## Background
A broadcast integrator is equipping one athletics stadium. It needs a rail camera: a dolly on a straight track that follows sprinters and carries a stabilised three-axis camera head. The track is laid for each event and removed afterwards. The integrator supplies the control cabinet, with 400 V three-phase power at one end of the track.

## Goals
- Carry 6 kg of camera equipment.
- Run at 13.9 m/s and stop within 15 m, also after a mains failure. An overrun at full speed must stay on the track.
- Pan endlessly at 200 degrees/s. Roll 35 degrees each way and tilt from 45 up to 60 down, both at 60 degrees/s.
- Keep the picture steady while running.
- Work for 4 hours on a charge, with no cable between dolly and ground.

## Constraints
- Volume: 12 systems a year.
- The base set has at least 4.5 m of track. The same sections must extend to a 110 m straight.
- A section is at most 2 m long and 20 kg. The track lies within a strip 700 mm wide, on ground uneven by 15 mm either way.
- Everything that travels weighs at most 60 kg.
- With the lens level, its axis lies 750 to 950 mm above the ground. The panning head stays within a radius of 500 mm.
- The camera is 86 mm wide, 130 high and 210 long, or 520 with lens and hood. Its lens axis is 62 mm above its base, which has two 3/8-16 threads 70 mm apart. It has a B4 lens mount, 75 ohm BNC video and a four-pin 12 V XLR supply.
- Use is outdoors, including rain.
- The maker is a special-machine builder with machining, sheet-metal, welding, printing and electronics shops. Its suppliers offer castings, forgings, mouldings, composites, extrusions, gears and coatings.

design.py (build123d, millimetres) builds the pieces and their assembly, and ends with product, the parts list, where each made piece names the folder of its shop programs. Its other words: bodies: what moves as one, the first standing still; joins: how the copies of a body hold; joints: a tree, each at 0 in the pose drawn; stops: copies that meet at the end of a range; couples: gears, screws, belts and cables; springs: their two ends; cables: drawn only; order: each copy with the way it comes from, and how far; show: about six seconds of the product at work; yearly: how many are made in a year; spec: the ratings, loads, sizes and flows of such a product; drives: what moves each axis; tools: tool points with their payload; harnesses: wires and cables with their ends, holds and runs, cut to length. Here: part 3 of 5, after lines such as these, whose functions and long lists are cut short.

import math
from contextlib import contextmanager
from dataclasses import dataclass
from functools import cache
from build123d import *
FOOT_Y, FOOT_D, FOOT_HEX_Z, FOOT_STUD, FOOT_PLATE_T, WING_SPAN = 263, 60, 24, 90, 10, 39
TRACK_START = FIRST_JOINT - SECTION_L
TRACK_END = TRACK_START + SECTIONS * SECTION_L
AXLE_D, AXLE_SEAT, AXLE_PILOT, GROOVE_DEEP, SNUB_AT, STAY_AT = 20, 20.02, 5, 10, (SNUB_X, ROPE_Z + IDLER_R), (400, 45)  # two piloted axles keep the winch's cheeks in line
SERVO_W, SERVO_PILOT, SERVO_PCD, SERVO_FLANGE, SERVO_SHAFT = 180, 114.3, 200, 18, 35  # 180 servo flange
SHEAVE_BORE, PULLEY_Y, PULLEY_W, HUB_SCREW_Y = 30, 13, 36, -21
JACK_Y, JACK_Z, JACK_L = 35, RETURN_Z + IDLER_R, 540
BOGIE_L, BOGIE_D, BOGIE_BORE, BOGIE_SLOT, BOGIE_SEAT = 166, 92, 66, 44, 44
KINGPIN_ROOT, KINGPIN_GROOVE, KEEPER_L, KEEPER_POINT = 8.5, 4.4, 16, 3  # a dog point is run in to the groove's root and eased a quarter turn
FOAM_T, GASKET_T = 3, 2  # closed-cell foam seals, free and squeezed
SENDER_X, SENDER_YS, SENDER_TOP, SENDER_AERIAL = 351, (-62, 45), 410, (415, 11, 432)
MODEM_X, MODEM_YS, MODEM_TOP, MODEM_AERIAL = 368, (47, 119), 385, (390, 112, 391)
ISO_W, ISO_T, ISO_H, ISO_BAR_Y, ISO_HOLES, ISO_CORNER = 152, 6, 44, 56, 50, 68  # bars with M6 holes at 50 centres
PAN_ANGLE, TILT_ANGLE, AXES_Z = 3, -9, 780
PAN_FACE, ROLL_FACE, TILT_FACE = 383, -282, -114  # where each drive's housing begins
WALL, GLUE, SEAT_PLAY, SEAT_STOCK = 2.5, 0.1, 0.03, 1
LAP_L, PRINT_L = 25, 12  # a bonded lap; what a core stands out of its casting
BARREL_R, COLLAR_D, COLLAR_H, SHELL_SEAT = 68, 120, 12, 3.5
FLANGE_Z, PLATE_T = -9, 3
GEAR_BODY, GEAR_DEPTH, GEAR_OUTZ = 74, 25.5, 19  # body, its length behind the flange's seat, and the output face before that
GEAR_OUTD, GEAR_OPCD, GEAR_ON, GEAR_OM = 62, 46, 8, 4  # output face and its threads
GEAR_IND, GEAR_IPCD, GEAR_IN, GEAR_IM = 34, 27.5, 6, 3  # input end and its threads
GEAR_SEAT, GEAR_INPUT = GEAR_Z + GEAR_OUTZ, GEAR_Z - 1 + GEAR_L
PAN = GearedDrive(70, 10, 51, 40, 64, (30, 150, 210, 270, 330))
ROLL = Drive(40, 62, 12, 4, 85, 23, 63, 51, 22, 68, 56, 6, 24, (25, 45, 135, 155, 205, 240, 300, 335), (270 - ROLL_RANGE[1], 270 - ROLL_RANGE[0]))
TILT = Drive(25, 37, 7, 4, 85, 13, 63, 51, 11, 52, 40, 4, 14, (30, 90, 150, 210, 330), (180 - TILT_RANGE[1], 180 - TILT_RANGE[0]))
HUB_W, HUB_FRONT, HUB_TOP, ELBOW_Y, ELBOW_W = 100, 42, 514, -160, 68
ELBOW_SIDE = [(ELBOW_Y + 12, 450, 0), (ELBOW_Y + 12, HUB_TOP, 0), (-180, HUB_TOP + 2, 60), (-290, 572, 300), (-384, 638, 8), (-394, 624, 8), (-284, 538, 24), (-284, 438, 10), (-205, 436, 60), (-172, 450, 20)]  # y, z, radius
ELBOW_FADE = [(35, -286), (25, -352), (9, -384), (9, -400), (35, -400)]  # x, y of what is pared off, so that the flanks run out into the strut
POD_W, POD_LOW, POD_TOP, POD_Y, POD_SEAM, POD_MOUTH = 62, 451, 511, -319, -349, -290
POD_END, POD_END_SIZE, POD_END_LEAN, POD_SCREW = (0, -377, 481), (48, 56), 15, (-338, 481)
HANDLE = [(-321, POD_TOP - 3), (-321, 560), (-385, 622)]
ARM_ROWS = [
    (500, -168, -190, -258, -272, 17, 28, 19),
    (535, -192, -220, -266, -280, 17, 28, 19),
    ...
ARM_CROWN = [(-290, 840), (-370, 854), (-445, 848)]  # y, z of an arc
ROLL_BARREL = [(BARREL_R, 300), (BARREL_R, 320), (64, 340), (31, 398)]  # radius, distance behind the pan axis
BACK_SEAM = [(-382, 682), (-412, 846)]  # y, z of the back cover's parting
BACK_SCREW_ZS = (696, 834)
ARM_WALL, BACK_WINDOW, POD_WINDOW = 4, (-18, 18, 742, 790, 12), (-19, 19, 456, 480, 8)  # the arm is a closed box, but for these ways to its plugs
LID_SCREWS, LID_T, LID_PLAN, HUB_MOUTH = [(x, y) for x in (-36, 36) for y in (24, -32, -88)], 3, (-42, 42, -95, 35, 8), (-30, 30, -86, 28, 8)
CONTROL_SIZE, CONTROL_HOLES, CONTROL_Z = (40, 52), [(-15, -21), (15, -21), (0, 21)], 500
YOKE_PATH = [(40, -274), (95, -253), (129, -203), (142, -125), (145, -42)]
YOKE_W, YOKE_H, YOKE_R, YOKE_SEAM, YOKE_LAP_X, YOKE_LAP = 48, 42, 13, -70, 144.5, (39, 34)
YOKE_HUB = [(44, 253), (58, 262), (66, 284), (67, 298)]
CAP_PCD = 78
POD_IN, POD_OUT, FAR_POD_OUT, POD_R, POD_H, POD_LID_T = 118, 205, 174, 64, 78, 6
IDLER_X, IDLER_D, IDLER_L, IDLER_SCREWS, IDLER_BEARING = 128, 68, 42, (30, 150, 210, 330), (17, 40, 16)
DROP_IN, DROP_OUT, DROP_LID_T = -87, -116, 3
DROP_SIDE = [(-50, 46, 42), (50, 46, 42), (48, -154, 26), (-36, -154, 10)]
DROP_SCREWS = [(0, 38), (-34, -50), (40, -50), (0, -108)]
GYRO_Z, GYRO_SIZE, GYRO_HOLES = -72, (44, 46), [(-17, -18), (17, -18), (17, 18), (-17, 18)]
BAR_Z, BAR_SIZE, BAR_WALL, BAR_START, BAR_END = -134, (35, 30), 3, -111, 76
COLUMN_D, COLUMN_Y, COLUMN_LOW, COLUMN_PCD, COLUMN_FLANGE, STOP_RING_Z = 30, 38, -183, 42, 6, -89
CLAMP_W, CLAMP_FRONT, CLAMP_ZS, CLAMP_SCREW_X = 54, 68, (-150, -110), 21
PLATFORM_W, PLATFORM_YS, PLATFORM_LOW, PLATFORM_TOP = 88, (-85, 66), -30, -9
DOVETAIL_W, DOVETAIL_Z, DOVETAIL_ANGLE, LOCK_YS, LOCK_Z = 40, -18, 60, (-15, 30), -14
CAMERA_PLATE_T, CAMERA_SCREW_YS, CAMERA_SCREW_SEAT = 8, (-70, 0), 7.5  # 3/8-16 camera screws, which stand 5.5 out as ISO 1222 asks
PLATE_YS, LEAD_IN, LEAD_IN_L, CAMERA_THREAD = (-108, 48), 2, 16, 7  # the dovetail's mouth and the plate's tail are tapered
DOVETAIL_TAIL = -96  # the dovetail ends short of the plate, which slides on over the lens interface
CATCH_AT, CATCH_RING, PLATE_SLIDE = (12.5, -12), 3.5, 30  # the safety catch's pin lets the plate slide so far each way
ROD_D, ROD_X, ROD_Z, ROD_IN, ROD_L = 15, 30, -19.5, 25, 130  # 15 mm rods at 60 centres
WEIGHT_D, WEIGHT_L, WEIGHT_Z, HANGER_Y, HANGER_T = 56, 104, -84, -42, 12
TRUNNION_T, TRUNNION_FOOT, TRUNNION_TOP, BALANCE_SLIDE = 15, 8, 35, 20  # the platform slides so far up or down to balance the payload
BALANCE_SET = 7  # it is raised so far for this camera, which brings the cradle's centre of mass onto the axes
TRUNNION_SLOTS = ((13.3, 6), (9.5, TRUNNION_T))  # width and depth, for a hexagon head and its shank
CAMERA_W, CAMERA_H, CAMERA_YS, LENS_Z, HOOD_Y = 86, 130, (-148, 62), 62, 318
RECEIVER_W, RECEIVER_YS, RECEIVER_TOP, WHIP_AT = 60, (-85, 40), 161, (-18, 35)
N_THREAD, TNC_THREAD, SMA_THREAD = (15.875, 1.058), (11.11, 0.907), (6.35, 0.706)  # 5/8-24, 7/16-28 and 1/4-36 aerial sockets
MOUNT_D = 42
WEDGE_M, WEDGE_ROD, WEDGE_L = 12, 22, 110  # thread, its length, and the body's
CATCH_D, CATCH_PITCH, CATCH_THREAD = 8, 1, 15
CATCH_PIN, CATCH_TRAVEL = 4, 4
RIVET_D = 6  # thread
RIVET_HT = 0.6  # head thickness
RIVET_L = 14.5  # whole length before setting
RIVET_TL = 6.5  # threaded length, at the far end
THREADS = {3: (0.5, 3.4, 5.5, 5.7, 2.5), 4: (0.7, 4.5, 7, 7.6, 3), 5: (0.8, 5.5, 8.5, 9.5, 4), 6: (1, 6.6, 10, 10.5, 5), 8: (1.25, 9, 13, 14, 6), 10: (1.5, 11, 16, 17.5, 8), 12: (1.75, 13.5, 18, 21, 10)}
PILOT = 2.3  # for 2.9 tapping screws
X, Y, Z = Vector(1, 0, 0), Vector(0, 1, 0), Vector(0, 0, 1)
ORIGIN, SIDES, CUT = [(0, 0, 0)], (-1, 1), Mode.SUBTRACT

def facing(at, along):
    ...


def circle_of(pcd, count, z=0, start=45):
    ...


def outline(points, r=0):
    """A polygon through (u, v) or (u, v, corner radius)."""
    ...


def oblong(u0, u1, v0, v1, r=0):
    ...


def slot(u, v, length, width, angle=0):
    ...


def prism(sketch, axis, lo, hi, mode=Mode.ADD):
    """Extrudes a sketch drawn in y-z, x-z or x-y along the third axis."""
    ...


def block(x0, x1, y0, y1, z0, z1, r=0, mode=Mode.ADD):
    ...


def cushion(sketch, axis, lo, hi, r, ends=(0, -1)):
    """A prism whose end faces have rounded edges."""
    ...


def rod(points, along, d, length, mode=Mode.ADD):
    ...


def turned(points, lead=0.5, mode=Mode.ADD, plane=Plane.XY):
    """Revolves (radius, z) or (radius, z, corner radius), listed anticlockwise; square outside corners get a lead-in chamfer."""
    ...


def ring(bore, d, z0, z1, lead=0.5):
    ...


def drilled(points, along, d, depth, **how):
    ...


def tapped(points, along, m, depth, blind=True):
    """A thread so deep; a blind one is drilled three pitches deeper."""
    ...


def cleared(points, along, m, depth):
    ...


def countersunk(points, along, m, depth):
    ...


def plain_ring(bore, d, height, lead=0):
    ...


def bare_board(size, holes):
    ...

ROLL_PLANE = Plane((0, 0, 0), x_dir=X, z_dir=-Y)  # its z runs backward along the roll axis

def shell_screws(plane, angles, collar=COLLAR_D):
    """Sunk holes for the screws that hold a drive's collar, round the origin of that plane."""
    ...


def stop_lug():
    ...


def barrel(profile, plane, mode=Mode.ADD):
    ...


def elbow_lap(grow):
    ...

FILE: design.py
def make_pan_gasket():
    with BuildPart() as part:
        prism(oblong(*LID_PLAN) - oblong(*HUB_MOUTH), "z", 0, FOAM_T)
        drilled([(*p, 0) for p in LID_SCREWS], Z, 6, FOAM_T)
    return part.part


def make_socket_panel():
    """Two service sockets in a gold-plated flange, which lies on x = 0."""
    with BuildPart() as part:
        prism(oblong(-27, 27, -16, 16, 3), "x", -3, 0)
        sockets = [(-6, side * 11, 0) for side in SIDES]
        rod(sockets, X, 17, 3)
        rod(sockets, X, 12, 14)
        rod(sockets, X, 10, 6, CUT)
        rod([(0, side * 23, side * 11) for side in SIDES], -X, 3.3, 3, CUT)
    return part.part


@cache
def make_panel_socket():
    with BuildPart() as part:
        turned([(0, -10), (6, -10), (6, 0), (8.5, 0), (8.5, 2), (5, 2), (5, 6), (0, 6)], 0.3)
    return part.part


@cache
def make_socket_nut():
    return plain_ring(12, 16, 3, 0.3)


@cache
def arm_loft(wall):
    """The strut and the upright, as one skin, or the room inside it."""
    sections = []
    for k, (z, front, edge, corner, back, w_front, w, w_back) in enumerate(ARM_ROWS):
        below, above = ARM_ROWS[max(k - 1, 0)], ARM_ROWS[min(k + 1, len(ARM_ROWS) - 1)]
        fore, aft = (wall * math.hypot(1, (above[i] - below[i]) / (above[0] - below[0])) for i in (1, 4))
        half = [(w_back - wall / 2, back + aft), (w - wall, corner + aft / 2), (w - wall, edge - fore / 2), (w_front - wall / 2, front - fore)]
        sections.append(Plane.XY.offset(z) * outline(half + [(-x, y) for x, y in reversed(half)], 9 - wall))
    with BuildPart() as body:
        loft(sections)
    return body.part


def shrunk(points, wall):
    with BuildSketch() as sketch:
        add(outline(points))
        offset(amount=-wall)
    return sketch.sketch


def control_posts():
    return [(-x, POD_Y + y, CONTROL_Z) for x, y in CONTROL_HOLES]


def control_pod(wall):
    return oblong(wall - POD_W / 2, POD_W / 2 - wall, POD_LOW + wall, POD_TOP - wall, max(4 - wall, 1))


def hatch_screws(side):
    return [(side * POD_W / 2, *POD_SCREW)]


def make_pod_hatch():
    """The tapered end of the controller's pod, and its floor, whose lip hooks over the arm's."""
    inner, end = POD_W / 2 - WALL - 0.4, Plane(POD_END, x_dir=X, z_dir=-Y.rotate(Axis.X, POD_END_LEAN))
    with BuildPart() as part:
        for wall, mode in ((0, Mode.ADD), (WALL + 2.4, CUT)):
            half_w, half_h = (size / 2 - wall for size in POD_END_SIZE)
            loft([Plane.XZ.offset(-POD_SEAM) * control_pod(wall), end.offset(-wall / 2) * oblong(-half_w, half_w, -half_h, half_h, 8 - wall)], mode=mode)
            prism(control_pod(wall or WALL + 0.4), "y", POD_SEAM, POD_SEAM + 3, mode)
        fillet(part.faces().sort_by_distance(POD_END)[0].edges(), 2)
        block(5.4 - POD_W / 2, POD_W / 2 - 5.4, POD_SEAM, POD_MOUTH - 0.4, POD_LOW, POD_LOW + WALL + 0.6)
        block(-20, 20, POD_MOUTH - 5, POD_MOUTH + 3, POD_LOW + WALL + 0.3, POD_LOW + WALL + 2.3)
        for side in SIDES:
            block(*sorted((side * inner, side * (inner - 6.5))), POD_SEAM, POD_SCREW[0] + 5, POD_LOW + WALL + 2, POD_SCREW[1] + 5)
            rod(hatch_screws(side), X * -side, PILOT, 11, CUT)
    return part.part


def back_zone(grow=0):
    (y0, z0), (y1, z1) = BACK_SEAM
    lean = grow * (y1 - y0) / (z1 - z0)
    return outline([(y0 - lean, z0 - grow), (y1 + lean, z1 + grow), (-450, z1 + grow), (-450, z0 - grow)])


def back_screws():
    """Where the back cover's screws cross its parting."""
    (y0, z0), (y1, z1) = BACK_SEAM
    return [Vector(0, y0 + (y1 - y0) * (z - z0) / (z1 - z0), z) for z in BACK_SCREW_ZS]


ARM_AXIS = Plane((0, 0, AXES_Z), x_dir=X, z_dir=-Y)
ROLL_SEAT = ROLL.collar + COLLAR_H - ROLL_FACE


def elbow(wall):
    """The crank of the pan arm, whose flanks run out into the strut, or the room inside it."""
    with BuildPart() as body:
        add(cushion(shrunk(ELBOW_SIDE, wall) if wall else outline(ELBOW_SIDE), "x", wall - ELBOW_W / 2, ELBOW_W / 2 - wall, 5 - wall))
        for side in SIDES:
            prism(outline([(side * (x - 1.2 * wall), y) for x, y in ELBOW_FADE]), "z", POD_TOP, AXES_Z, CUT)
        block(-HUB_W, HUB_W, ELBOW_Y - 1.6 * wall, 0, 0, AXES_Z, mode=CUT)
    return body.part


def crown(wall):
    """Cuts the upright off along its arched top."""
    with BuildSketch(mode=Mode.PRIVATE) as waste:
        with BuildLine():
            ThreePointArc(*ARM_CROWN)
            Polyline(ARM_CROWN[-1], *[(y, ARM_ROWS[-1][0] + 15) for y, _ in ARM_CROWN[::-2]], ARM_CROWN[0])
        make_face()
    prism(Pos(0, -wall) * waste.sketch, "x", -50, 50, CUT)


@cache
def arm_form():
    """Elbow, strut and upright, with the controller's pod, the carrying handle and the roll drive's barrel."""
    with BuildPart() as form:
        add(arm_loft(0))
        crown(0)
        fillet(form.faces().sort_by(Axis.Z)[-1].edges(), 3)
        add(elbow(0))
        prism(control_pod(0), "y", POD_SEAM, POD_MOUTH + 20)
        with BuildLine(Plane.YZ) as grip:
            FilletPolyline(*HANDLE, radius=25)
        with BuildSketch(Plane((0, *HANDLE[0]))):
            RectangleRounded(12, 11, 5)
        sweep(path=grip.line)
        knee, top = (Vector(0, *p) for p in HANDLE[1:])
        barrel([(4.5, 5), (9.5, 24, 30), (9.5, 88, 8)], Plane(knee, x_dir=X, z_dir=top - knee))  # the handle's grip
        barrel(ROLL_BARREL, ARM_AXIS)
    return form.part


def pan_arm_skin(stock=0):
    with BuildPart() as skin:
        add(arm_form())
        prism(elbow_lap(stock), "y", ELBOW_Y, ELBOW_Y + LAP_L)
        prism(back_zone(), "x", -40, 40, CUT)
    return skin.part


@cache
def pan_arm_core():
    bore = COLLAR_D / 2 - SEAT_STOCK
    with BuildPart() as core:
        add(arm_loft(ARM_WALL))
        crown(ARM_WALL)
        block(-50, 50, -ROLL_SEAT - 7, 0, AXES_Z - 20, ARM_ROWS[-1][0], mode=CUT)  # the seat runs all round
        barrel([(bore, ROLL_BARREL[0][1] - PRINT_L), (bore, ROLL_SEAT + 2), (63, ROLL_SEAT + 5, 2), (60, 339), (28, 394, 2)], ARM_AXIS)
        prism(Pos(ARM_WALL, 0) * back_zone(ARM_WALL + 2), "x", -40, 40, CUT)
        prism(oblong(*BACK_WINDOW), "y", BACK_SEAM[1][0], BACK_SEAM[0][0])
        add(elbow(ARM_WALL))
        prism(control_pod(WALL), "y", POD_SEAM - PRINT_L, POD_MOUTH + 5)
        prism(oblong(*POD_WINDOW), "y", POD_MOUTH, POD_MOUTH + 20)
        block(5 - POD_W / 2, POD_W / 2 - 5, POD_SEAM - PRINT_L, POD_MOUTH, POD_LOW - PRINT_L, POD_LOW + 5)
        prism(elbow_lap(-ARM_WALL), "y", ELBOW_Y - 10, ELBOW_Y + LAP_L + PRINT_L)
        rod(control_posts(), Z, 7, POD_TOP - CONTROL_Z, CUT)
        rod(back_screws(), Y, 9, 9, CUT)
    return core.part


def make_pan_arm():
    with BuildPart() as part:
        add(pan_arm_skin())
        add(pan_arm_core(), mode=CUT)
        rod([(0, -ROLL_SEAT, AXES_Z)], Y, COLLAR_D + 2 * SEAT_PLAY, ROLL_SEAT - ROLL_BARREL[0][1], CUT)
        shell_screws(ARM_AXIS.offset(ROLL_SEAT - COLLAR_H / 2), ROLL.screws)
        tapped([at - Y for at in back_screws()], Y, 3, 10, blind=False)
        tapped(control_posts(), Z, 3, 6)
        for side in SIDES:
            drilled(hatch_screws(side), X * -side, 3.3, WALL)
    return part.part


def make_back_cover():
    with BuildPart() as room:
        add(arm_loft(WALL))
        rod([at + Y * 2 for at in back_screws()], -Y, 11, 32, CUT)
    with BuildPart() as part:
        add(arm_form())
        prism(back_zone(-0.4), "x", -40, 40, Mode.INTERSECT)
        add(room.part, mode=CUT)
        rod([at + Y * 2 for at in back_screws()], -Y, 3.4, 6, CUT)
        rod([at - Y * 3 for at in back_screws()], -Y, 6.5, 25, CUT)
    return part.part


# ---------------------------------------------------------------- Yoke


def pod_plane(side):
    """Its z runs outward along the tilt axis, its y forward."""
    return Plane((0, 0, 0), x_dir=Z * -side, z_dir=X * side)


def pod_section(wall):
    with BuildSketch() as sketch:
        Circle(POD_R - wall)
        Rectangle(2 * POD_R + 2, POD_H - 2 * wall, mode=Mode.INTERSECT)
        fillet([v for v in sketch.vertices() if abs(v.Y) > 1], 14 - wall)
    return sketch.sketch


def yoke_tube(side, wall, start=0):
    with BuildPart() as tube:
        with BuildLine(mode=Mode.PRIVATE):
            path = Spline(*[(side * x, y) for x, y in YOKE_PATH]).edge().trim(start, 1)
        with BuildSketch(Plane(path @ 0, x_dir=Z, z_dir=path % 0)):
            RectangleRounded(YOKE_H - 2 * wall, YOKE_W - 2 * wall, YOKE_R - wall)
        sweep(path=path)
    return tube.part


def pod_screws():
    return [(-POD_OUT + POD_LID_T + 5, side * 28, -POD_H / 2) for side in SIDES]


YOKE_WEB, POD_SEAT = FLANGE_Z - ROLL_FACE, IDLER_X + COLLAR_H


def yoke_skin(stock=0):
    (r, front), back = YOKE_HUB[0], YOKE_HUB[-1][1]
    with BuildPart() as skin:
        barrel(YOKE_HUB, ROLL_PLANE)
        for side in SIDES:
            add(yoke_tube(side, 0))
        block(-250, 250, YOKE_SEAM + stock, 100, -100, 100, mode=CUT)
        barrel([(r - 0.5, front - 8), (r - 0.5, front)], ROLL_PLANE, CUT)
        barrel([(ROLL.flange / 2 + SEAT_PLAY - stock, YOKE_WEB + stock), (ROLL.flange / 2 + SEAT_PLAY - stock, YOKE_WEB + 3), (59.5, YOKE_WEB + 3, 2), (63, YOKE_WEB + 11), (63.5, back + 2)], ROLL_PLANE, CUT)
        prism(stop_lug(), "y", ROLL_FACE - ROLL.collar + 1.5, -YOKE_WEB - 2)
    return skin.part


def yoke_core():
    (r, front), room = YOKE_HUB[0], YOKE_WEB - 6
    with BuildPart() as core:
        for side in SIDES:
            add(yoke_tube(side, WALL, 0.01))
        block(-250, 250, YOKE_SEAM - LAP_L - 1, 100, -100, 100, mode=CUT)
        barrel([(r + WALL, front - 8), (r + WALL, room), (61, room), *YOKE_HUB[2:]], ROLL_PLANE, CUT)  # the hub's web and rim run through both tubes
        barrel([(34, front - PRINT_L), (34, front + WALL), (r - 1, front + WALL), (56, front + 11), (57, room)], ROLL_PLANE)  # room for the screw heads and the loom
        for side in SIDES:
            prism(yoke_lap(side, -SEAT_STOCK), "y", YOKE_SEAM - LAP_L - 3, YOKE_SEAM + PRINT_L)
        rod(cap_screws(), -Y, 9, room - front, CUT)
    return core.part


def cap_screws():
    return [(u, -YOKE_HUB[0][1], v) for u, v, _ in circle_of(CAP_PCD, 4)]


def yoke_lap(side, grow):
    x, (half_w, half_h) = side * YOKE_LAP_X, (size / 2 + grow for size in YOKE_LAP)
    return oblong(x - half_w, x + half_w, -half_h, half_h, 9 + grow)


def make_yoke():  # its pods are bored by themselves, then bonded on over an aligning bar
    with BuildPart() as part:
        add(yoke_skin())
        add(yoke_core(), mode=CUT)
        for side in SIDES:
            prism(yoke_lap(side, GLUE), "y", YOKE_SEAM - LAP_L - 1.5, YOKE_SEAM, CUT)
        drilled([(0, -YOKE_WEB, 0)], Y, ROLL.hollow, 6)
        cleared([(u, -YOKE_WEB, v) for u, v, _ in circle_of(ROLL.pcd, ROLL.bolts, start=30)], Y, 5, 6)
        tapped(cap_screws(), -Y, 3, 8)
    return part.part


def pod_stub(side, stock):
    """The last of the yoke's tube, and the spigot that goes into it."""
    x = side * YOKE_LAP_X
    prism(oblong(x - YOKE_W / 2, x + YOKE_W / 2, -YOKE_H / 2, YOKE_H / 2, YOKE_R), "y", YOKE_SEAM, YOKE_PATH[-1][1])
    prism(yoke_lap(side, stock), "y", YOKE_SEAM - LAP_L, YOKE_SEAM)


def tilt_pod_skin(stock=0):
    out = POD_OUT - POD_LID_T
    with BuildPart() as skin:
        barrel([(BARREL_R - 2, POD_IN), (BARREL_R, POD_IN + 2), (BARREL_R, POD_IN + 26, 14), (36, out - 7)], pod_plane(-1))
        prism(pod_section(0), "x", -out, -POD_IN - 4)
        pod_stub(-1, stock)
    return skin.part


def tilt_pod_core():
    out, bore = POD_OUT - POD_LID_T, COLLAR_D / 2 - SEAT_STOCK
    with BuildPart() as core:
        barrel([(64, POD_IN - PRINT_L), (64, IDLER_X - 3, 1), (bore, IDLER_X - 1), (bore, POD_SEAT + 2), (64, POD_SEAT + 4), (34, out - 8.5)], pod_plane(-1))
        prism(pod_section(WALL), "x", -out - PRINT_L, -POD_SEAT - 5)
        prism(yoke_lap(-1, -WALL), "y", YOKE_SEAM - LAP_L - PRINT_L, WALL - BARREL_R)
        prism(yoke_lap(-1, -WALL) & oblong(-POD_OUT, -POD_SEAT - 6, -50, 50), "y", YOKE_SEAM, YOKE_PATH[-1][1])  # the loom passes behind the seat
    return core.part


def idler_pod_skin(stock=0):
    with BuildPart() as skin:
        add(cushion(pod_section(0), "x", POD_IN, FAR_POD_OUT, 5))
        pod_stub(1, stock)
    return skin.part


def idler_pod_core():
    with BuildPart() as core:
        add(cushion(pod_section(WALL), "x", POD_IN + WALL, FAR_POD_OUT - WALL, 5 - WALL))
        rod([(POD_IN, 0, 0)], X, IDLER_D + 8, POD_SEAT + 1 - POD_IN, CUT)
        block(POD_IN, POD_SEAT + 1, -29, 29, -POD_H / 2, POD_H / 2, mode=CUT)  # bosses for the screws
        rod([(POD_IN - PRINT_L, 0, 0)], X, IDLER_D - 2 * SEAT_STOCK, IDLER_L)
        prism(yoke_lap(1, -WALL), "y", YOKE_SEAM - LAP_L - PRINT_L, YOKE_PATH[-1][1])
    return core.part


def make_tilt_pod():
    with BuildPart() as part:
        add(tilt_pod_skin())
        add(tilt_pod_core(), mode=CUT)
        rod([(-POD_IN, 0, 0)], -X, COLLAR_D + 2 * SEAT_PLAY, POD_SEAT - POD_IN, CUT)
        shell_screws(pod_plane(-1).offset(POD_SEAT - COLLAR_H / 2), TILT.screws)
        drilled(pod_screws(), Z, 3.3, WALL)
    return part.part


def make_idler_pod():
    with BuildPart() as part:
        add(idler_pod_skin())
        add(idler_pod_core(), mode=CUT)
        rod([(POD_IN, 0, 0)], X, IDLER_D + 2 * SEAT_PLAY, POD_SEAT + 2 - POD_IN, CUT)
        shell_screws(pod_plane(1).offset(POD_SEAT - COLLAR_H / 2), IDLER_SCREWS, IDLER_D)
    return part.part


def make_yoke_cap():
    with BuildPart() as part:
        turned([(0, 0), (YOKE_HUB[0][0] - 1, 0), (YOKE_HUB[0][0] - 1, LID_T, 1), (0, LID_T)], 0)
        rod(circle_of(CAP_PCD, 4), Z, 3.4, LID_T, CUT)
    return part.part


def make_pod_lid():
    seam = -POD_OUT + POD_LID_T
    with BuildPart() as part:
        add(cushion(pod_section(0), "x", -POD_OUT, seam, 5, (0,)))
        prism(pod_section(WALL + 0.4), "x", seam, seam + 3)
        prism(pod_section(WALL + 2.4), "x", -POD_OUT + LID_T, seam + 3, CUT)
        for x, y, z in pod_screws():
            block(-POD_OUT + LID_T, x + 4, y - 4, y + 4, z + WALL + 0.2, z + WALL + 9.5)
        rod(pod_screws(), Z, PILOT, 11, CUT)
    return part.part


# ---------------------------------------------------------------- Cradle


def bar_section(grow):
    return oblong(-BAR_SIZE[0] / 2 - grow, BAR_SIZE[0] / 2 + grow, BAR_Z - BAR_SIZE[1] / 2 - grow, BAR_Z + BAR_SIZE[1] / 2 + grow, 4 + grow)


def gyro_posts():
    return [(DROP_OUT + 10, y, GYRO_Z + z) for y, z in GYRO_HOLES]

DROP_WEB, TILT_LUG_X = TILT_FACE - FLANGE_Z, TILT_FACE - TILT.collar + 1.5


def drop_arm_skin(stock=0):
    """An open tray, which needs no core."""
    socket, rib = BAR_SIZE[0] / 2 + 3.5, BAR_Z + BAR_SIZE[1] / 2
    with BuildPart() as room:
        add(cushion(shrunk(DROP_SIDE, WALL), "x", DROP_OUT + WALL, DROP_IN, 8 - WALL, (0,)))
        rod([(DROP_OUT, 0, 0)], X, TILT.flange + 8, DROP_WEB + 5 - DROP_OUT, CUT)
        block(DROP_OUT, DROP_WEB + 5, -1.5, 1.5, GYRO_Z + 26, 0, mode=CUT)
        block(DROP_OUT, DROP_IN, -60, 60, rib + 1, rib + 5, mode=CUT)  # the lid ends on this rib
        block(DROP_OUT, DROP_IN, -socket, socket, DROP_SIDE[-1][1], rib + 1, mode=CUT)
        rod([(DROP_IN, *p) for p in DROP_SCREWS], -X, 8, DROP_IN - DROP_OUT, CUT)
        rod(gyro_posts(), -X, 7, 10, CUT)
    with BuildPart() as skin:
        add(cushion(outline(DROP_SIDE), "x", DROP_OUT, DROP_IN, 8, (0,)))
        add(room.part, mode=CUT)
        rod([(DROP_OUT, 0, 0)], X, TILT.flange + 2 * (SEAT_PLAY - stock), DROP_WEB - stock - DROP_OUT, CUT)
        prism(bar_section(GLUE - stock), "x", BAR_START, DROP_IN, CUT)
        prism(stop_lug(), "x", TILT_LUG_X, DROP_OUT + 1)
    return skin.part


def make_drop_arm():
    with BuildPart() as part:
        add(drop_arm_skin())
        drilled([(DROP_WEB + 5, 0, 0)], -X, TILT.hollow + 6, 5)
        cleared([(DROP_WEB, u, v) for u, v, _ in circle_of(TILT.pcd, TILT.bolts)], X, 5, 5)
        tapped([(DROP_IN, *p) for p in DROP_SCREWS], -X, 3, 8)
        tapped(gyro_posts(), -X, 3, 5.5)
    return part.part


def make_drop_arm_lid():
    with BuildPart() as part:
        prism(outline(DROP_SIDE) & oblong(-60, 60, -116, 60), "x", DROP_IN, DROP_IN + DROP_LID_T)
        rod([(DROP_IN, *p) for p in DROP_SCREWS], X, 3.3, DROP_LID_T, CUT)
    return part.part


def make_gyro_board():
    return bare_board(GYRO_SIZE, GYRO_HOLES)


def make_control_board():
    return bare_board(CONTROL_SIZE, CONTROL_HOLES)


def clamp_screws(face):
    return [(side * CLAMP_SCREW_X, face * BAR_SIZE[0] / 2, BAR_Z) for side in SIDES]


def make_cross_bar():
    with BuildPart() as part:
        prism(bar_section(0), "x", BAR_START, BAR_END)
        prism(bar_section(-BAR_WALL), "x", BAR_START, BAR_END, CUT)
        cleared(clamp_screws(1), -Y, 5, BAR_WALL)
        drilled(clamp_screws(-1), Y, 8.2, BAR_WALL)  # for the sleeves that keep the screws from crushing the tube
        drilled([(BAR_END - 6, -BAR_SIZE[0] / 2, BAR_Z)], Y, 3.3, BAR_WALL)
    return part.part


def make_bar_cap():
    with BuildPart() as part:
        add(cushion(bar_section(0), "x", BAR_END, BAR_END + 14, 3, (-1,)))
        prism(bar_section(-BAR_WALL - 0.1), "x", BAR_END - 12, BAR_END)
        prism(oblong(-7, 9, BAR_Z - 8, BAR_Z + 8, 2), "x", BAR_END - 12, BAR_END + 10, CUT)
        rod([(BAR_END - 6, -BAR_SIZE[0] / 2, BAR_Z)], Y, PILOT, 11, CUT)
    return part.part


def pinch_screw():
    return (-CLAMP_W / 2, CLAMP_FRONT - 8, CLAMP_ZS[1] - 10)


def make_column_clamp():
    back = BAR_SIZE[0] / 2
    with BuildPart() as part:
        block(-CLAMP_W / 2, CLAMP_W / 2, back, CLAMP_FRONT, *CLAMP_ZS, 1.5)
        rod([(0, COLUMN_Y, CLAMP_ZS[0])], Z, COLUMN_D, CLAMP_ZS[1] - CLAMP_ZS[0], CUT)
        block(-1, 1, COLUMN_Y, CLAMP_FRONT, *CLAMP_ZS, mode=CUT)
        tapped(clamp_screws(1), Y, 5, 12)
        cleared([pinch_screw()], X, 5, CLAMP_W / 2 - 1)
        tapped([Vector(pinch_screw()) + X * CLAMP_W], -X, 5, CLAMP_W / 2 - 1, blind=False)
    return part.part


def make_column():
    length, r = PLATFORM_LOW - COLUMN_LOW, COLUMN_D / 2 - 0.02
    with BuildPart() as part:
        turned([(11, -length), (r, -length), (r, -COLUMN_FLANGE), (26, -COLUMN_FLANGE), (26, 0), (11, 0)])
        cleared(circle_of(COLUMN_PCD, 4), -Z, 4, COLUMN_FLANGE)
    return part.part


def make_stop_ring():
    with BuildPart() as part:
        ring(COLUMN_D, 44, -6, 6)
        tapped([(0, 22, 0)], -Y, 5, 8, blind=False)
    return part.part


def dovetail(play, top):
    lean = (top - DOVETAIL_Z) / math.tan(math.radians(DOVETAIL_ANGLE))
    half = DOVETAIL_W / 2 + play
    return outline([(-half, DOVETAIL_Z), (half, DOVETAIL_Z), (half - lean, top), (-half + lean, top)])


def lead_in(y, play, end_y, end_play, top, mode):
    loft([Plane.XZ.offset(-y) * dovetail(play, top), Plane.XZ.offset(-end_y) * dovetail(end_play, top)], mode=mode)


def catch_groove():
    return slot(*CATCH_AT, 2 * PLATE_SLIDE + CATCH_PIN, CATCH_PIN + 1, 90)


def hanger_screws(z):
    return [(side * 8, HANGER_Y, z) for side in SIDES]


def trunnion_screws(z):
    return [(PLATFORM_W / 2 - 10, side * 25, z) for side in SIDES]


def make_platform():
    with BuildPart() as part:
        block(-PLATFORM_W / 2, PLATFORM_W / 2, *PLATFORM_YS, PLATFORM_LOW, PLATFORM_TOP, 4)
        prism(dovetail(0.05, PLATFORM_TOP), "y", *PLATFORM_YS, CUT)
        lead_in(PLATFORM_YS[1] - LEAD_IN_L, 0.05, PLATFORM_YS[1], 0.05 + LEAD_IN, PLATFORM_TOP, CUT)
        drilled([(*CATCH_AT, PLATFORM_LOW)], Z, CATCH_D, DOVETAIL_Z - PLATFORM_LOW, pitch=CATCH_PITCH)
        tapped([(u, COLUMN_Y + v, PLATFORM_LOW) for u, v, _ in circle_of(COLUMN_PCD, 4)], Z, 4, 7.5)
        countersunk(hanger_screws(DOVETAIL_Z), -Z, 5, DOVETAIL_Z - PLATFORM_LOW)
        drilled([(side * ROD_X, PLATFORM_YS[0], ROD_Z) for side in SIDES], Y, ROD_D + 0.1, ROD_IN + 5, blind=True)
        tapped(trunnion_screws(PLATFORM_LOW), Z, 5, 14)
        tapped([(-PLATFORM_W / 2, y, LOCK_Z) for y in LOCK_YS], X, 5, 29, blind=False)
    return part.part


def make_camera_plate():
    with BuildPart() as part:
        block(-42, 42, *PLATE_YS, -CAMERA_PLATE_T, 0, 3)
        prism(dovetail(0, -CAMERA_PLATE_T), "y", DOVETAIL_TAIL + LEAD_IN_L, PLATE_YS[1])
        lead_in(DOVETAIL_TAIL + LEAD_IN_L, 0, DOVETAIL_TAIL, -LEAD_IN, -CAMERA_PLATE_T, Mode.ADD)
        prism(catch_groove(), "z", DOVETAIL_Z, DOVETAIL_Z + CATCH_TRAVEL, CUT)
        seats = [(0, y, DOVETAIL_Z) for y in CAMERA_SCREW_YS]
        drilled(seats, Z, 17, CAMERA_SCREW_SEAT, flat=True, blind=True)
        drilled(seats, Z, 10, -DOVETAIL_Z)
    return part.part


@cache
def make_support_rod():
    return plain_ring(ROD_D - 4, ROD_D, ROD_L)


def trunnion_slot(width):
    return slot(0, 0, 2 * BALANCE_SLIDE + width + 3, width, 90)


def make_trunnion():
    x0, low = PLATFORM_W / 2, PLATFORM_LOW - TRUNNION_FOOT
    half = [(32, low), (32, PLATFORM_LOW + 6), (15, TRUNNION_TOP, 10)]
    with BuildPart() as part:
        prism(outline(half + [(-p[0], *p[1:]) for p in reversed(half)]), "x", x0 - 17, x0 + TRUNNION_T)
        block(0, x0, -32, 32, PLATFORM_LOW, TRUNNION_TOP, mode=CUT)
        for width, depth in TRUNNION_SLOTS:
            prism(trunnion_slot(width), "x", x0, x0 + depth, CUT)
        cleared(trunnion_screws(low), Z, 5, TRUNNION_FOOT)
    return part.part


def make_weight_hanger():
    with BuildPart() as part:
        prism(outline([(-16, PLATFORM_LOW), (-22, WEIGHT_Z - 22, 16), (22, WEIGHT_Z - 22, 16), (16, PLATFORM_LOW)]), "y", HANGER_Y - HANGER_T / 2, HANGER_Y + HANGER_T / 2)
        cleared([(0, HANGER_Y + HANGER_T / 2, WEIGHT_Z)], -Y, 8, HANGER_T)
        tapped(hanger_screws(PLATFORM_LOW), -Z, 5, 15)
    return part.part


def make_counterweight():
    with BuildPart() as part:
        r = WEIGHT_D / 2
        turned([(0, 0), (r, 0), (r, WEIGHT_L - 26, 0), (r - 2, WEIGHT_L - 26), (r - 2, WEIGHT_L - 22), (r, WEIGHT_L - 22, 0), (r, WEIGHT_L, 3), (0, WEIGHT_L)])
        tapped(ORIGIN, Z, 8, 16)
        tapped([(0, 0, WEIGHT_L)], -Z, 6, 10)
    return part.part


def make_trim_weight():
    with BuildPart() as part:
        ring(0, WEIGHT_D - 8, 0, 4, 0)
        cleared(ORIGIN, Z, 6, 4)
        drilled(circle_of(30, 5), Z, 8, 4)
    return part.part


# ---------------------------------------------------------------- Payload


def make_lens_interface():
    end = PLATFORM_YS[0] + ROD_IN - ROD_L
    with BuildPart() as part:
        add(cushion(oblong(-21, 21, end + 2, end + 62, 4), "z", -52, -12, 2))
        prism(slot(0, ROD_Z, 2 * ROD_X + 22, 22), "y", end + 1, end + 13)
        rod([(side * ROD_X, end, ROD_Z) for side in SIDES], Y, ROD_D, 14, CUT)
    return part.part


def make_camera():
    half, (back, front) = CAMERA_W / 2, CAMERA_YS
    with BuildPart() as part:
        add(cushion(oblong(-half, half, 0, CAMERA_H, 6), "y", back, front, 3))
        block(-half, half, front - 10, front, CAMERA_H - 18, CAMERA_H, mode=CUT)
        for side in SIDES:
            block(side * half - 0.6, side * half + 0.6, back, front, 110, 111, mode=CUT)  # seam of the top cover
            rod([(side * half, y, z) for y in (back + 10, front - 12) for z in (20, 62, 102)], X * -side, 4, 0.8, CUT)
        for k in range(7):
            block(-26, 22, back, back + 3, 80 + 6 * k, 83 + 6 * k, mode=CUT)  # vents
        rod([(x, back, z) for x, z in ((-24, 54), (26, 56), (26, 34), (30, 76), (6, 30))], -Y, 11, 7)  # BNC and remote sockets
        rod([(-22, back, 26)], -Y, 22, 3)  # four-pin XLR
        block(-8, 8, back, back + 8, 52, 66, mode=CUT)
        rod([(0, front, LENS_Z)], Y, 66, 8)  # B4 bayonet
        rod([(0, front - 1, LENS_Z)], Y, MOUNT_D, 9, CUT)
        rod([(0, y, 0) for y in CAMERA_SCREW_YS], Z, 9.525, CAMERA_THREAD, CUT)
    return part.part


def make_lens():
    """Its z is the optical axis, measured from the tilt axis."""
    start = CAMERA_YS[1]
    with BuildPart() as part:
        turned([(0, start), (MOUNT_D / 2, start), (MOUNT_D / 2, start + 8), (28, start + 8), (28, 132), (31, 134), (31, 156), (29.5, 156), (29.5, 160), (33, 160), (33, 180), (31.5, 180), (31.5, 184), (35, 184), (35, 206), (33, 206), (33, 210), (38, 212), (38, 230), (41, 234), (41, 286), (44, 288), (44, 298), (47.5, 302), (47.5, HOOD_Y + 14), (43, HOOD_Y + 14), (43, HOOD_Y + 6), (0, HOOD_Y + 10)])
        rod(circle_of(83, 24, 238), Z, 4.5, 44, CUT)  # focus grip
        rod(circle_of(70.6, 30, 187), Z, 2.4, 16, CUT)  # zoom ring
        rod(circle_of(66.6, 36, 163), Z, 2, 14, CUT)  # iris ring
        add(cushion(oblong(20, 76, -26, 34, 14), "z", 92, 205, 8))  # servo grip
    return part.part


def make_lens_hood():
    with BuildPart() as part:
        turned([(0, 0), (52, 0), (53, 12), (59, 17, 3), (60, 32), (0, 32)])
        add(cushion(oblong(-67, 67, -62, 62, 16), "z", 28, 56, 7, (0,)))
        rod(ORIGIN, Z, 95, 34, CUT)
        block(-63, 63, -58, 58, 34, 56, 13, CUT)
    return part.part


def make_receiver():
    with BuildPart() as part:
        add(cushion(oblong(-RECEIVER_W / 2, RECEIVER_W / 2, CAMERA_H, RECEIVER_TOP, 3), "y", *RECEIVER_YS, 1.5))
        rod([(-12, RECEIVER_YS[0], CAMERA_H + 18)], -Y, 13, 5)
        rod([(*WHIP_AT, RECEIVER_TOP)], Z, SMA_THREAD[0], 6)
    return part.part


def make_whip_aerial():
    """Its knuckle is set so that the whip stands plumb."""
    with BuildPart() as part:
        turned([(SMA_THREAD[0] / 2, 0), (4.5, 0), (4.5, 14, 2), (0, 14), (0, 7), (SMA_THREAD[0] / 2, 7)], 0.3)
        turned([(0, 0), (3.8, 0), (3.8, 20), (4.3, 20), (4.3, 25), (2.8, 28), (2.2, 108), (3, 110), (3, 118, 2), (0, 118)], plane=Plane((0, 0, 10), x_dir=X, z_dir=Z.rotate(Axis.X, -TILT_ANGLE)))
    return part.part


def make_camera_tape():
    half = [(CAMERA_W / 2, 14), (CAMERA_W / 2, CAMERA_H - 4), (RECEIVER_W / 2, RECEIVER_TOP)]
    over = [(CAMERA_W / 2 + 0.4, 14), (CAMERA_W / 2 + 0.4, CAMERA_H - 4), (RECEIVER_W / 2 + 0.3, RECEIVER_TOP + 0.4)]
    flip = lambda points: [(-x, z) for x, z in points]
    with BuildPart() as part:
        prism(outline(over + flip(over[::-1]) + flip(half) + half[::-1]), "y", -79, 29)
        block(-CAMERA_W, 0, -30, -8, 0, 51, mode=CUT)
    return part.part


# ---------------------------------------------------------------- Pieces

ALU, SHEET, STAINLESS, STEEL = "aluminium 6061-T6", "aluminium 5052-H32", "stainless steel 303", "mild steel S235"
BLACK, RED, BRIGHT, CARBON = "#17181b anodised aluminium", "#8c1c2b anodised aluminium", "aluminium", "#26242a paint"
PIECES = {}


def made(material, finish, *names, **words):
    for name in names:
        PIECES[name] = {"folder": name.lower().replace(" ", "_"), "material": material, "finish": finish, **words}


def bought(name, sold_as, material, finish, grams, *threads, **words):
    PIECES[name] = {"bought": sold_as, "material": material, "finish": finish, "grams": grams, **({"threads": list(threads)} if threads else {}), **words}


def thread(d, start, way, length, male=False, pitch=None):
    return {"male": male, "d": d, "pitch": pitch or THREADS[d][0], "from": tuple(Vector(start)), "to": tuple(Vector(start) + way * length)}


made("stainless steel 304", "polished stainless steel", "Rail")
made(STEEL, "black paint", "Trim weight")
made("stainless steel 304", "stainless steel", "Foot plate", threads=[thread(10, (0, 0, 0), -Z, FOOT_PLATE_T)])
made("alloy steel 42CrMo4", "zinc steel", "Tension axle", threads=[thread(8, (AXLE_D / 2, 0, side * JACK_Y), -X, AXLE_D) for side in SIDES])
made(STAINLESS, "stainless steel", "Rail spigot", "Rail plug", "Roller axle", "Snub axle", "Sheave shaft", "Idler shaft", "Support rod")
made(STAINLESS, "stainless steel", "Joint pin", threads=[thread(6, (0, 0, -2), -Z, 9, True)])
made(STAINLESS, "stainless steel", "Kingpin", threads=[thread(8, (0, 0, -2), -Z, 10, True)])
made("aluminium 6063-T6", BLACK, "Sleeper", "Cross bar")
made(ALU, "#dedcd6 paint", "Bogie", threads=[thread(8, (BOGIE_SEAT, 0, 0), -X, 11)])
made(ALU, BLACK, "Post", "End plate", "Tail plate", "Motor cheek", "Brake cheek", "Return cheek", "Return near cheek", "Spring bar", "Winch guard", "Return guard", "Winch base", "Return base")
made(ALU, BLACK, "Axle beam", "Axle stay", "Side plate", "Front bulkhead", "Rear bulkhead", "Bulkhead", "Tail bulkhead", "Floor", "Board shelf", "Deck", "Deck hatch", "Pack tray", "Case end", "Switch end")
made(ALU, BLACK, "Isolator plate", "Adapter plate", "Head mount", "Neck", "Column clamp", "Column", "Platform", "Trunnion", "Weight hanger")
made("aluminium 7075-T6", BLACK, "Pan housing", "Roll housing", "Tilt housing", "Snubber post")
made("aluminium 7075-T6", BRIGHT, "Pan motor cup", "Roll shaft", "Tilt shaft", "Pan hub", "Roll hub", "Tilt hub", "Roll spacer", "Tilt spacer")
made(ALU, "#55534e anodised aluminium", "Sheave")
made(ALU, BRIGHT, "Idler", "Idler sleeve", "Tension sleeve", "Spring guide", "Roller hub", "Corner bar", "End frame", "Neck ring", "Stop ring", "Pan motor plate", "Motor plate")
made(ALU, RED, "End block", "Camera plate")
made(SHEET, BLACK, "Case side")
made(SHEET, BRIGHT, "Case lid")
made("aluminium 7075-T6", "polished aluminium", "Cross shaft")
made("free-cutting steel 11SMnPb30", "black paint", "Counterweight")
made("free-cutting steel 11SMnPb30", "zinc steel", "Idler housing")
made("stainless steel 304", "stainless steel", "Lead tube")
made("foam", "black rubber", "Pan gasket", "Case gasket", "Battery cradle")
made("HDPE", "black plastic", "Rope guide", "Rope saddle")
made("TPU", "#a6d43c plastic", "Top tyre", folder="tyre")
made("TPU", "#c98238 plastic", "Lower tyre", folder="tyre")
made("aluminium A356", CARBON, "Pan cover", "Pan arm", "Yoke", "Tilt pod", "Idler pod", "Drop arm")
made("PA12", CARBON, "Pan lid", "Back cover", "Pod hatch", "Yoke cap", "Pod lid", "Drop arm lid", "Bar cap")
made("FR4", "green", "Power board", "Control board", "Driver board", "Gyro board")

PIECES["Tapping screw"] = {"bought": "TAPPING 2.9x9.5", "finish": "blackened steel"}
for name, standard in (("Lock nut", "ISO4032 M8"), ("Servo nut", "ISO4032 M12"), ("Anchor nut", "ISO4035 M12"), ("Earth stud nut", "ISO4032 M6"), ("Servo washer", "ISO7089 M12"), ("Rod washer", "ISO7089 M8"), ("Tension rod", f"ROD M8x{JACK_L}"), ("Yoke washer", "ISO7089 M5")):
    PIECES[name] = {"bought": standard}
for use, number in (("Roller", 608), ("Tilt", 6805), ("Idler", 6004), ("Sheave", 6205)):
    PIECES[f"{use} bearing inner"], PIECES[f"{use} bearing outer"] = {"bought": f"BEARING {number}"}, {"bought": f"BEARING {number}"}
for use, sold_as, inner, outer in (("Roll", "angular contact bearing 71908, 40 x 62 x 12, 25 degrees, sealed, 11 kN static", 46, 64), ("Far", "self-aligning ball bearing 2203, 17 x 40 x 16, sealed", 35, 55)):
    bought(f"{use} bearing inner", sold_as, "bearing steel", "ground steel", inner)
    bought(f"{use} bearing outer", sold_as, "bearing steel", "ground steel", outer)
for use, d, torque, amps, ohms, heavy, light in (("Pan", PAN, 0.75, 7.2, 0.5, 192, 72), ("Roll", ROLL, 2.4, 2.5, 3.2, 460, 190), ("Tilt", TILT, 1.4, 2.5, 2.6, 290, 120)):
    sold_as = f"frameless torque motor {d.motor} x {d.stack}, bore {d.rotor}, {torque} N m at {amps} A, {ohms} ohm between leads"
    bought(f"{use} stator", sold_as, "laminated silicon steel", "copper", heavy)
    bought(f"{use} rotor", sold_as, "steel ring with neodymium magnets", "nickel", light)
REDUCER = "strain wave reducer, hollow unit 20, 50 to 1, 25 N m, bore 21"
bought("Reducer housing", REDUCER, "alloy steel", "grey steel", 938)
bought("Reducer output", REDUCER, "bearing steel", "bright steel", 276, *[thread(GEAR_OM, p, -Z, 1.5 * GEAR_OM) for p in circle_of(GEAR_OPCD, GEAR_ON, GEAR_OUTZ)])
bought("Reducer input", REDUCER, "alloy steel", "bright steel", 120, *[thread(GEAR_IM, p, Z, 1.5 * GEAR_IM) for p in circle_of(GEAR_IPCD, GEAR_IN, GEAR_SEAT - GEAR_INPUT, 0)])
bought("Catch body", "index plunger M8x1, pin 4, travel 4, no rest position", "steel", "blackened steel", 6, thread(CATCH_D, (0, 0, -1), -Z, CATCH_THREAD - 1, True, CATCH_PITCH))
bought("Catch plunger", PIECES["Catch body"]["bought"], "steel pin, blackened, with a pa6 knob", "black plastic", 6)
bought("Catch ring", "distance ring for index plungers, 8.1 x 12 x 3.5", "stainless steel", "stainless steel", 1.7)
bought("Tie mount", "self-adhesive cable tie mount 8 x 6", "PA6", "black plastic", 0.2)
bought("Encoder ring", "magnetic nonius code ring 51 x 43 x 2, absolute 18 bit", "steel", "dark grey plastic", 8)
bought("Encoder head", "off-axis absolute encoder read head, SPI, 3.3 V", "plastic", "black plastic", 1)
bought("Slip ring", "capsule slip ring 22 mm, 4 x 10 A, 2 x signal, 3G-SDI", "aluminium", "black plastic", 55)
bought("Slip ring rotor", PIECES["Slip ring"]["bought"], "plastic", "brass", 15)
bought("Slot nut", "T-slot nut for profile, slot 8, M6, steel", "mild steel", "zinc steel", 13.8, thread(6, (0, 0, 1.2), -Z, 7.6))
bought("Foot stud", "levelling foot M10 x 90, base 60, 350 kg", "zinc steel", "zinc steel", 67, thread(10, (0, 0, FOOT_HEX_Z), Z, FOOT_STUD, True))
bought("Foot pad", PIECES["Foot stud"]["bought"], "PA6", "#3c3e42 plastic", 25)
bought("Foot washer", "large washer M10, 30 x 2.5", "stainless steel", "stainless steel", 12)
bought("Shaft washer", "large washer M6, 18 x 1.6", "stainless steel", "stainless steel", 3)
bought("Roller spacer", "spacer for 608 bearings, 8.1 x 12 x 5", "stainless steel", "stainless steel", 2.4)
bought("Speed ring", "speed ring for 608 bearings, 8.1 x 12 x 0.5", "stainless steel", "stainless steel", 0.25)
bought("Rivet nut", "blind rivet nut M6, reduced head, sheet 0.5-3, steel", "zinc steel", "zinc steel", 3.36, thread(RIVET_D, (0, 0, RIVET_HT - RIVET_L + RIVET_TL), -Z, RIVET_TL))
bought("Coupling sleeve", "silicone sleeve 12.7 x 16 x 5", "silicone", "white rubber", 0.4, flexible=True)
bought("Bumper sleeve", "rubber sleeve for a 10 mm screw head, 13 x 6", "rubber EPDM", "black rubber", 0.4, flexible=True)
bought("Board spacer", "nylon spacer sleeve 3.2 x 6 x 3", "PA6", "white plastic", 0.1)
bought("Bar sleeve", "steel distance sleeve 5.3 x 8 x 32", "mild steel", "zinc steel", 7)
bought("Turnbuckle", "turnbuckle M5, eye and eye, with lock nuts, stainless", "stainless steel", "stainless steel", 48)
bought("Wedge socket", "wedge socket for 8 mm fibre rope, M12 rod, 30 kN", "cast steel", "zinc steel", 380, thread(WEDGE_M, (0, 0, 0), -Z, WEDGE_ROD, True))
for name, size in (("Feed grommet", "5 to 7"), ("Grommet", "3 to 5")):
    bought(name, f"push-in sealing grommet IP67 for {size} mm cable, 18 hole in 4 mm plate", "rubber EPDM", "black rubber", 2, flexible=True)
bought("Thumb screw", "knurled thumb screw M5 x 30 with a brass cone tip", "stainless steel", "stainless steel", 15, thread(5, (0, 0, 0), -Z, 30, True))
bought("Camera screw", "camera screw 3/8-16 x 16", "stainless steel", "stainless steel", 16, thread(9.525, (0, 0, 0), -Z, 16, True, 1.588))
bought("Sheave key", "parallel key DIN 6885 A 8 x 7 x 70", "steel C45", "steel", 30)
bought("Brake key", "parallel key DIN 6885 A 8 x 7 x 28", "steel C45", "steel", 12)
bought("Sheave pulley", "timing pulley HTD 8M, 60 teeth, 30 mm belt, bore 30, keyway", "aluminium", "aluminium", 1600, thread(8, (-SHEAVE_BORE / 2, 0, PULLEY_W / 2), -X, 60))
bought("Motor pulley", "timing pulley HTD 8M, 30 teeth, 30 mm belt, bore 35, keyway", "steel", "blackened steel", 880, thread(8, (-SERVO_SHAFT / 2, 0, PULLEY_W / 2), -X, 18))
bought("Belt", "timing belt HTD 8M, 30 wide, endless, 800 long, 100 teeth", "rubber CR", "black rubber", 135, flexible=True)
bought("Servo", "AC servo motor 400 V 5.5 kW, 17.5 N m, 3000 rpm, multi-turn encoder, 180 flange", "steel", "black paint", 23000)
bought("Servo shaft", PIECES["Servo"]["bought"], "steel", "steel", 920)
for name, material, finish, grams in (("body", STEEL, "zinc steel", 5473), ("plate", STEEL, "nitrided grey steel", 1486), ("rotor", "steel hub, aluminium disc with linings", "black linings", 630), ("leads", "copper wire in silicone", "red silicone", 0.48)):
    bought(f"Brake {name}", "spring-applied brake 60 N m, 24 V, bore 25, 165 x 77.3, flange", material, finish, grams)
bought("Buffer", "hydraulic end buffer, 250 stroke, 4 kJ, front flange", "steel", "blackened steel", 3700)
bought("Track sensor", "inductive sensor 40 x 40, 20 mm range on all metals, 24 V, M12 plug", "PBT", "black plastic", 130)
bought("Sensor box", "passive M12 distribution box, 3 ports, with trunk cable", "PBT", "grey plastic", 110)
bought("Tension spring", "die spring ISO 10243, blue, 32 x 152 free, 38 N/mm", "spring steel", "blue paint", 310)
bought("Wing nut", "wing nut M10, light pattern, 39 across, stainless", "stainless steel", "stainless steel", 22, thread(10, (0, 0, 0), Z, 11))
bought("Keeper screw", "set screw with dog point ISO 4028, M6 x 16", "stainless steel", "stainless steel", 2.6, thread(6, (0, 0, 0), -Z, KEEPER_L - KEEPER_POINT, True))
bought("Snubber bush", "polyurethane grommet 90 Shore A, 20 x 9, bore 13, for a 16 hole in 6 mm plate", "rubber", "black rubber", 1.2, flexible=True)
bought("Snubber washer", "countersunk washer M6, 20 x 3.5", "stainless steel", "stainless steel", 5)
bought("Hatch seal", "self-adhesive closed-cell EPDM foam strip 3 x 4", "foam", "black rubber", 0.5)
bought("Edge tape", "cloth tape 38 mm", "fabric", "black plastic", 1)
bought("End sensor", "optical end sensor M18, 24 V, M12 plug", "brass", "nickel", 60, thread(18, (0, 0, 0), -Z, 35, True, 1))
for name, material, colour, grams in (("base", "ABS", "grey", 71), ("lid", "ABS", "yellow", 40), ("collar", "PA6", "black", 14), ("head", "PA6", "red", 14)):
    bought(f"Stop {name}", "emergency stop station 68 x 68, 40 mm head, 2 NC", material, f"{colour} plastic", grams)
bought("Entry grommet", "push-in sealing grommet for an M20 entry, 7 mm cable", "rubber EPDM", "grey rubber", 3, flexible=True)
bought("Entry plug", "push-in blind grommet for an M20 entry", "rubber EPDM", "grey rubber", 3, flexible=True)
bought("Rope element", "wire rope isolator element, 12 bows of 5 mm stainless rope, 500 N static, 1500 N shock", "stainless steel", "stainless steel", 165, *[thread(6, (side * ISO_HOLES / 2, 0, z), Z, 10) for side in SIDES for z in (0, ISO_H - 10)])
bought("Battery", "lithium-ion battery 8S 28.8 V 25 Ah with protection, thermistor, 15 A fuse, XT60 outlet and XT30 charge port", "plastic", "blue plastic", 3600)
bought("Main switch", "battery circuit breaker 48 V DC 10 A, two-pole, surface mounting, IP67 with its gasket", "PA6", "black plastic", 110)
bought("Switch toggle", PIECES["Main switch"]["bought"], "PA6", "#58b0d8 plastic", 4)
bought("Video transmitter", "COFDM video transmitter 9-36 V 20 W", "aluminium", "black paint", 900, thread(N_THREAD[0], SENDER_AERIAL, Z, 8, True, N_THREAD[1]))
bought("Video aerial", "2 GHz omni aerial, N plug", "plastic", "black plastic", 40)
bought("Aerial plug", PIECES["Video aerial"]["bought"], "brass", "nickel", 35, thread(N_THREAD[0], (0, 0, 0), Z, 9, pitch=N_THREAD[1]))
bought("Data radio", "CAN radio modem 9-36 V 3 W", "aluminium", "black paint", 280, thread(TNC_THREAD[0], MODEM_AERIAL, Z, 8, True, TNC_THREAD[1]))
bought("Data aerial", "UHF rod aerial, TNC plug", "plastic", "white plastic", 30, thread(TNC_THREAD[0], (0, 0, 0), Z, 9, pitch=TNC_THREAD[1]))
bought("Strap", "hook-and-loop webbing strap 25 mm", "fabric", "#e0281e plastic", 25, flexible=True)
bought("Lashing", "webbing lashing strap 25 mm", "fabric", "black plastic", 25, flexible=True)
bought("Tag", "marker cable tie with a flag", "PA6", "#2a5cc8 plastic", 1, flexible=True)
bought("Deck tape", "cloth tape 50 mm", "fabric", "white plastic", 2)
bought("Camera tape", "cloth tape 100 mm", "fabric", "white plastic", 10)
bought("Socket panel", "twin push-pull service socket, flanged, both wired in parallel", "brass", "brass", 45)
bought("Video socket", "BNC panel socket 75 ohm, M12 x 1", "brass", "nickel", 11, thread(12, (0, 0, 0), -Z, 10, True, 1))
bought("Power socket", "push-pull panel socket, 2 pins, 5 A, M12 x 1", "brass", "nickel", 11, thread(12, (0, 0, 0), -Z, 10, True, 1))
bought("Charge socket", "push-pull panel socket, 3 pins, 5 A, M12 x 1", "brass", "nickel", 11, thread(12, (0, 0, 0), -Z, 10, True, 1))
bought("Head socket", "push-pull panel socket, 6 pins, 5 A, M12 x 1", "brass", "nickel", 11, thread(12, (0, 0, 0), -Z, 10, True, 1))
bought("Socket nut", "slotted round panel nut M12x1, 16 wide, 3 thick, brass", "brass", "nickel", 2, thread(12, (0, 0, 0), Z, 3, pitch=1))
bought("Camera", "2/3-inch HD box camera 12 V 24 W", "magnesium", "#1e1c20 paint", 1700, thread(MOUNT_D, (0, CAMERA_YS[1] + 8, LENS_Z), -Y, 9, pitch=1), *[thread(9.525, (0, y, 0), Z, CAMERA_THREAD, pitch=1.588) for y in CAMERA_SCREW_YS])
bought("Lens", "2/3-inch B4 servo zoom lens", "aluminium", "#2b2b2f paint", 1500, thread(MOUNT_D, (0, 0, CAMERA_YS[1] + 8), -Z, 8, True, 1))
bought("Lens hood", "rectangular clamp-on lens hood 95", "ABS", "#222124 plastic", 110)
bought("Receiver", "camera control receiver 12 V 2 W", "aluminium", "black paint", 260, thread(SMA_THREAD[0], (*WHIP_AT, RECEIVER_TOP), Z, 6, True, SMA_THREAD[1]))
bought("Whip aerial", "UHF whip aerial, SMA plug", "plastic", "black plastic", 8, thread(SMA_THREAD[0], (0, 0, 0), Z, 7, pitch=SMA_THREAD[1]))
bought("Lens interface", "lens control interface 12 V with clamp for 15 mm rods", "aluminium", "black paint", 240)


# ---------------------------------------------------------------- Where each copy lies, and when it goes in

PLACES, BODIES, JOINS, JOINTS, STOPS, SPRINGS, COUPLES, ORDER = {}, {"track": []}, [], [], [], [], [], []
FRAMES, CARRIERS, STEPS = [Location()], ["track"], [ORDER]
PAN_AT = Rot(0, 0, PAN_ANGLE)
YOKE_AT = PAN_AT * Pos(0, 0, AXES_Z)
CRADLE_AT, RAISED = YOKE_AT * Rot(TILT_ANGLE, 0, 0), Pos(0, 0, BALANCE_SET)
WINCH_AT, RETURN_AT = Pos(TRACK_START, 0, 0) * Rot(0, 0, 180), Pos(TRACK_END, 0, 0)
DRIVE_AT = {"Pan": PAN_AT * Pos(0, 0, PAN_FACE) * Rot(0, 0, 180), "Roll": YOKE_AT * Pos(0, ROLL_FACE, 0) * Rot(90, 0, 0), "Tilt": YOKE_AT * Pos(TILT_FACE, 0, 0) * Rot(0, -90, 0)}
ACROSS, OVER = Rot(-90, 0, 0), Rot(180, 0, 0)  # z along +y; upside down
SCREWS = {"Cap": "ISO4762", "Button": "ISO7380", "Countersunk": "ISO10642", "Set": "ISO4026", "Hexagon": "ISO4017"}


def spot(point, frame=None):
    return [round(v, 3) for v in ((frame or FRAMES[-1]) * Pos(*point)).position]


def heading(way, frame=None):
    frame = frame or FRAMES[-1]
    return [round(v, 6) for v in (frame * Pos(*way)).position - frame.position]


@contextmanager
def on(frame=Location(), body=None):
    FRAMES.append(FRAMES[-1] * frame)
    CARRIERS.append(body or CARRIERS[-1])
    yield
    FRAMES.pop()
    CARRIERS.pop()


def step(copies, way=None, travel=60, **words):
    STEPS[-1].append({"put": copies, **({"from": heading(way), "travel": travel} if way else {}), **words})


@contextmanager
def group(name, way=None, travel=60, **words):
    """Built aside, then put in as one."""
    STEPS.append([])
    yield
    STEPS[-2].append({"group": name, "steps": STEPS[-1]})
    STEPS.pop()
    step([f"@{name}"], way, travel, **words)


def place(piece, at=Location(), body=None, **joins):
    """One more copy; press="Hub-1" and the like join it to another."""
    PLACES.setdefault(piece, []).append(FRAMES[-1] * at)
    copy = f"{piece}-{len(PLACES[piece])}"
    BODIES.setdefault(body or CARRIERS[-1], []).append(copy)
    JOINS.extend([copy, other, kind] for kind, others in joins.items() for other in ([others] if isinstance(others, str) else others))
    return copy


def put(piece, places=Location(), way=None, travel=60, **joins):
    copies = [place(piece, at, **joins) for at in (places if isinstance(places, list) else [places])]
    step(copies, way, travel)
    return copies[0]


def upcoming(piece):
    return f"{piece}-{len(PLACES.get(piece, [])) + 1}"


def screws(kind, m, length, points, out, then=None):
    """then: the way on, where the screw comes in from the side."""
    PIECES[f"{kind} screw M{m}x{length}"] = {"bought": f"{SCREWS[kind]} M{m}x{length}", "finish": "stainless steel"}
    copies = [place(f"{kind} screw M{m}x{length}", facing(p, out)) for p in points]
    if then:
        step(copies, path=[heading(out * (length + 4)), heading(then)])
    else:
        step(copies, out, length + 4)


def tapping_screws(points, out):
    put("Tapping screw", [facing(p, out) for p in points], out, 14)


def bearing(use, at, way, housing, shaft, outer_body, inner_body, travel=40):
    step([place(f"{use} bearing outer", at, outer_body, press=housing), place(f"{use} bearing inner", at, inner_body, press=shaft)], way, travel)


def hinge(name, carrier, at=(0, 0, 0), axis=Z, **words):
    JOINTS.append({"name": name, "type": "hinge", "on": carrier, "moves": name, "at": spot(at), "axis": heading(axis), **words})
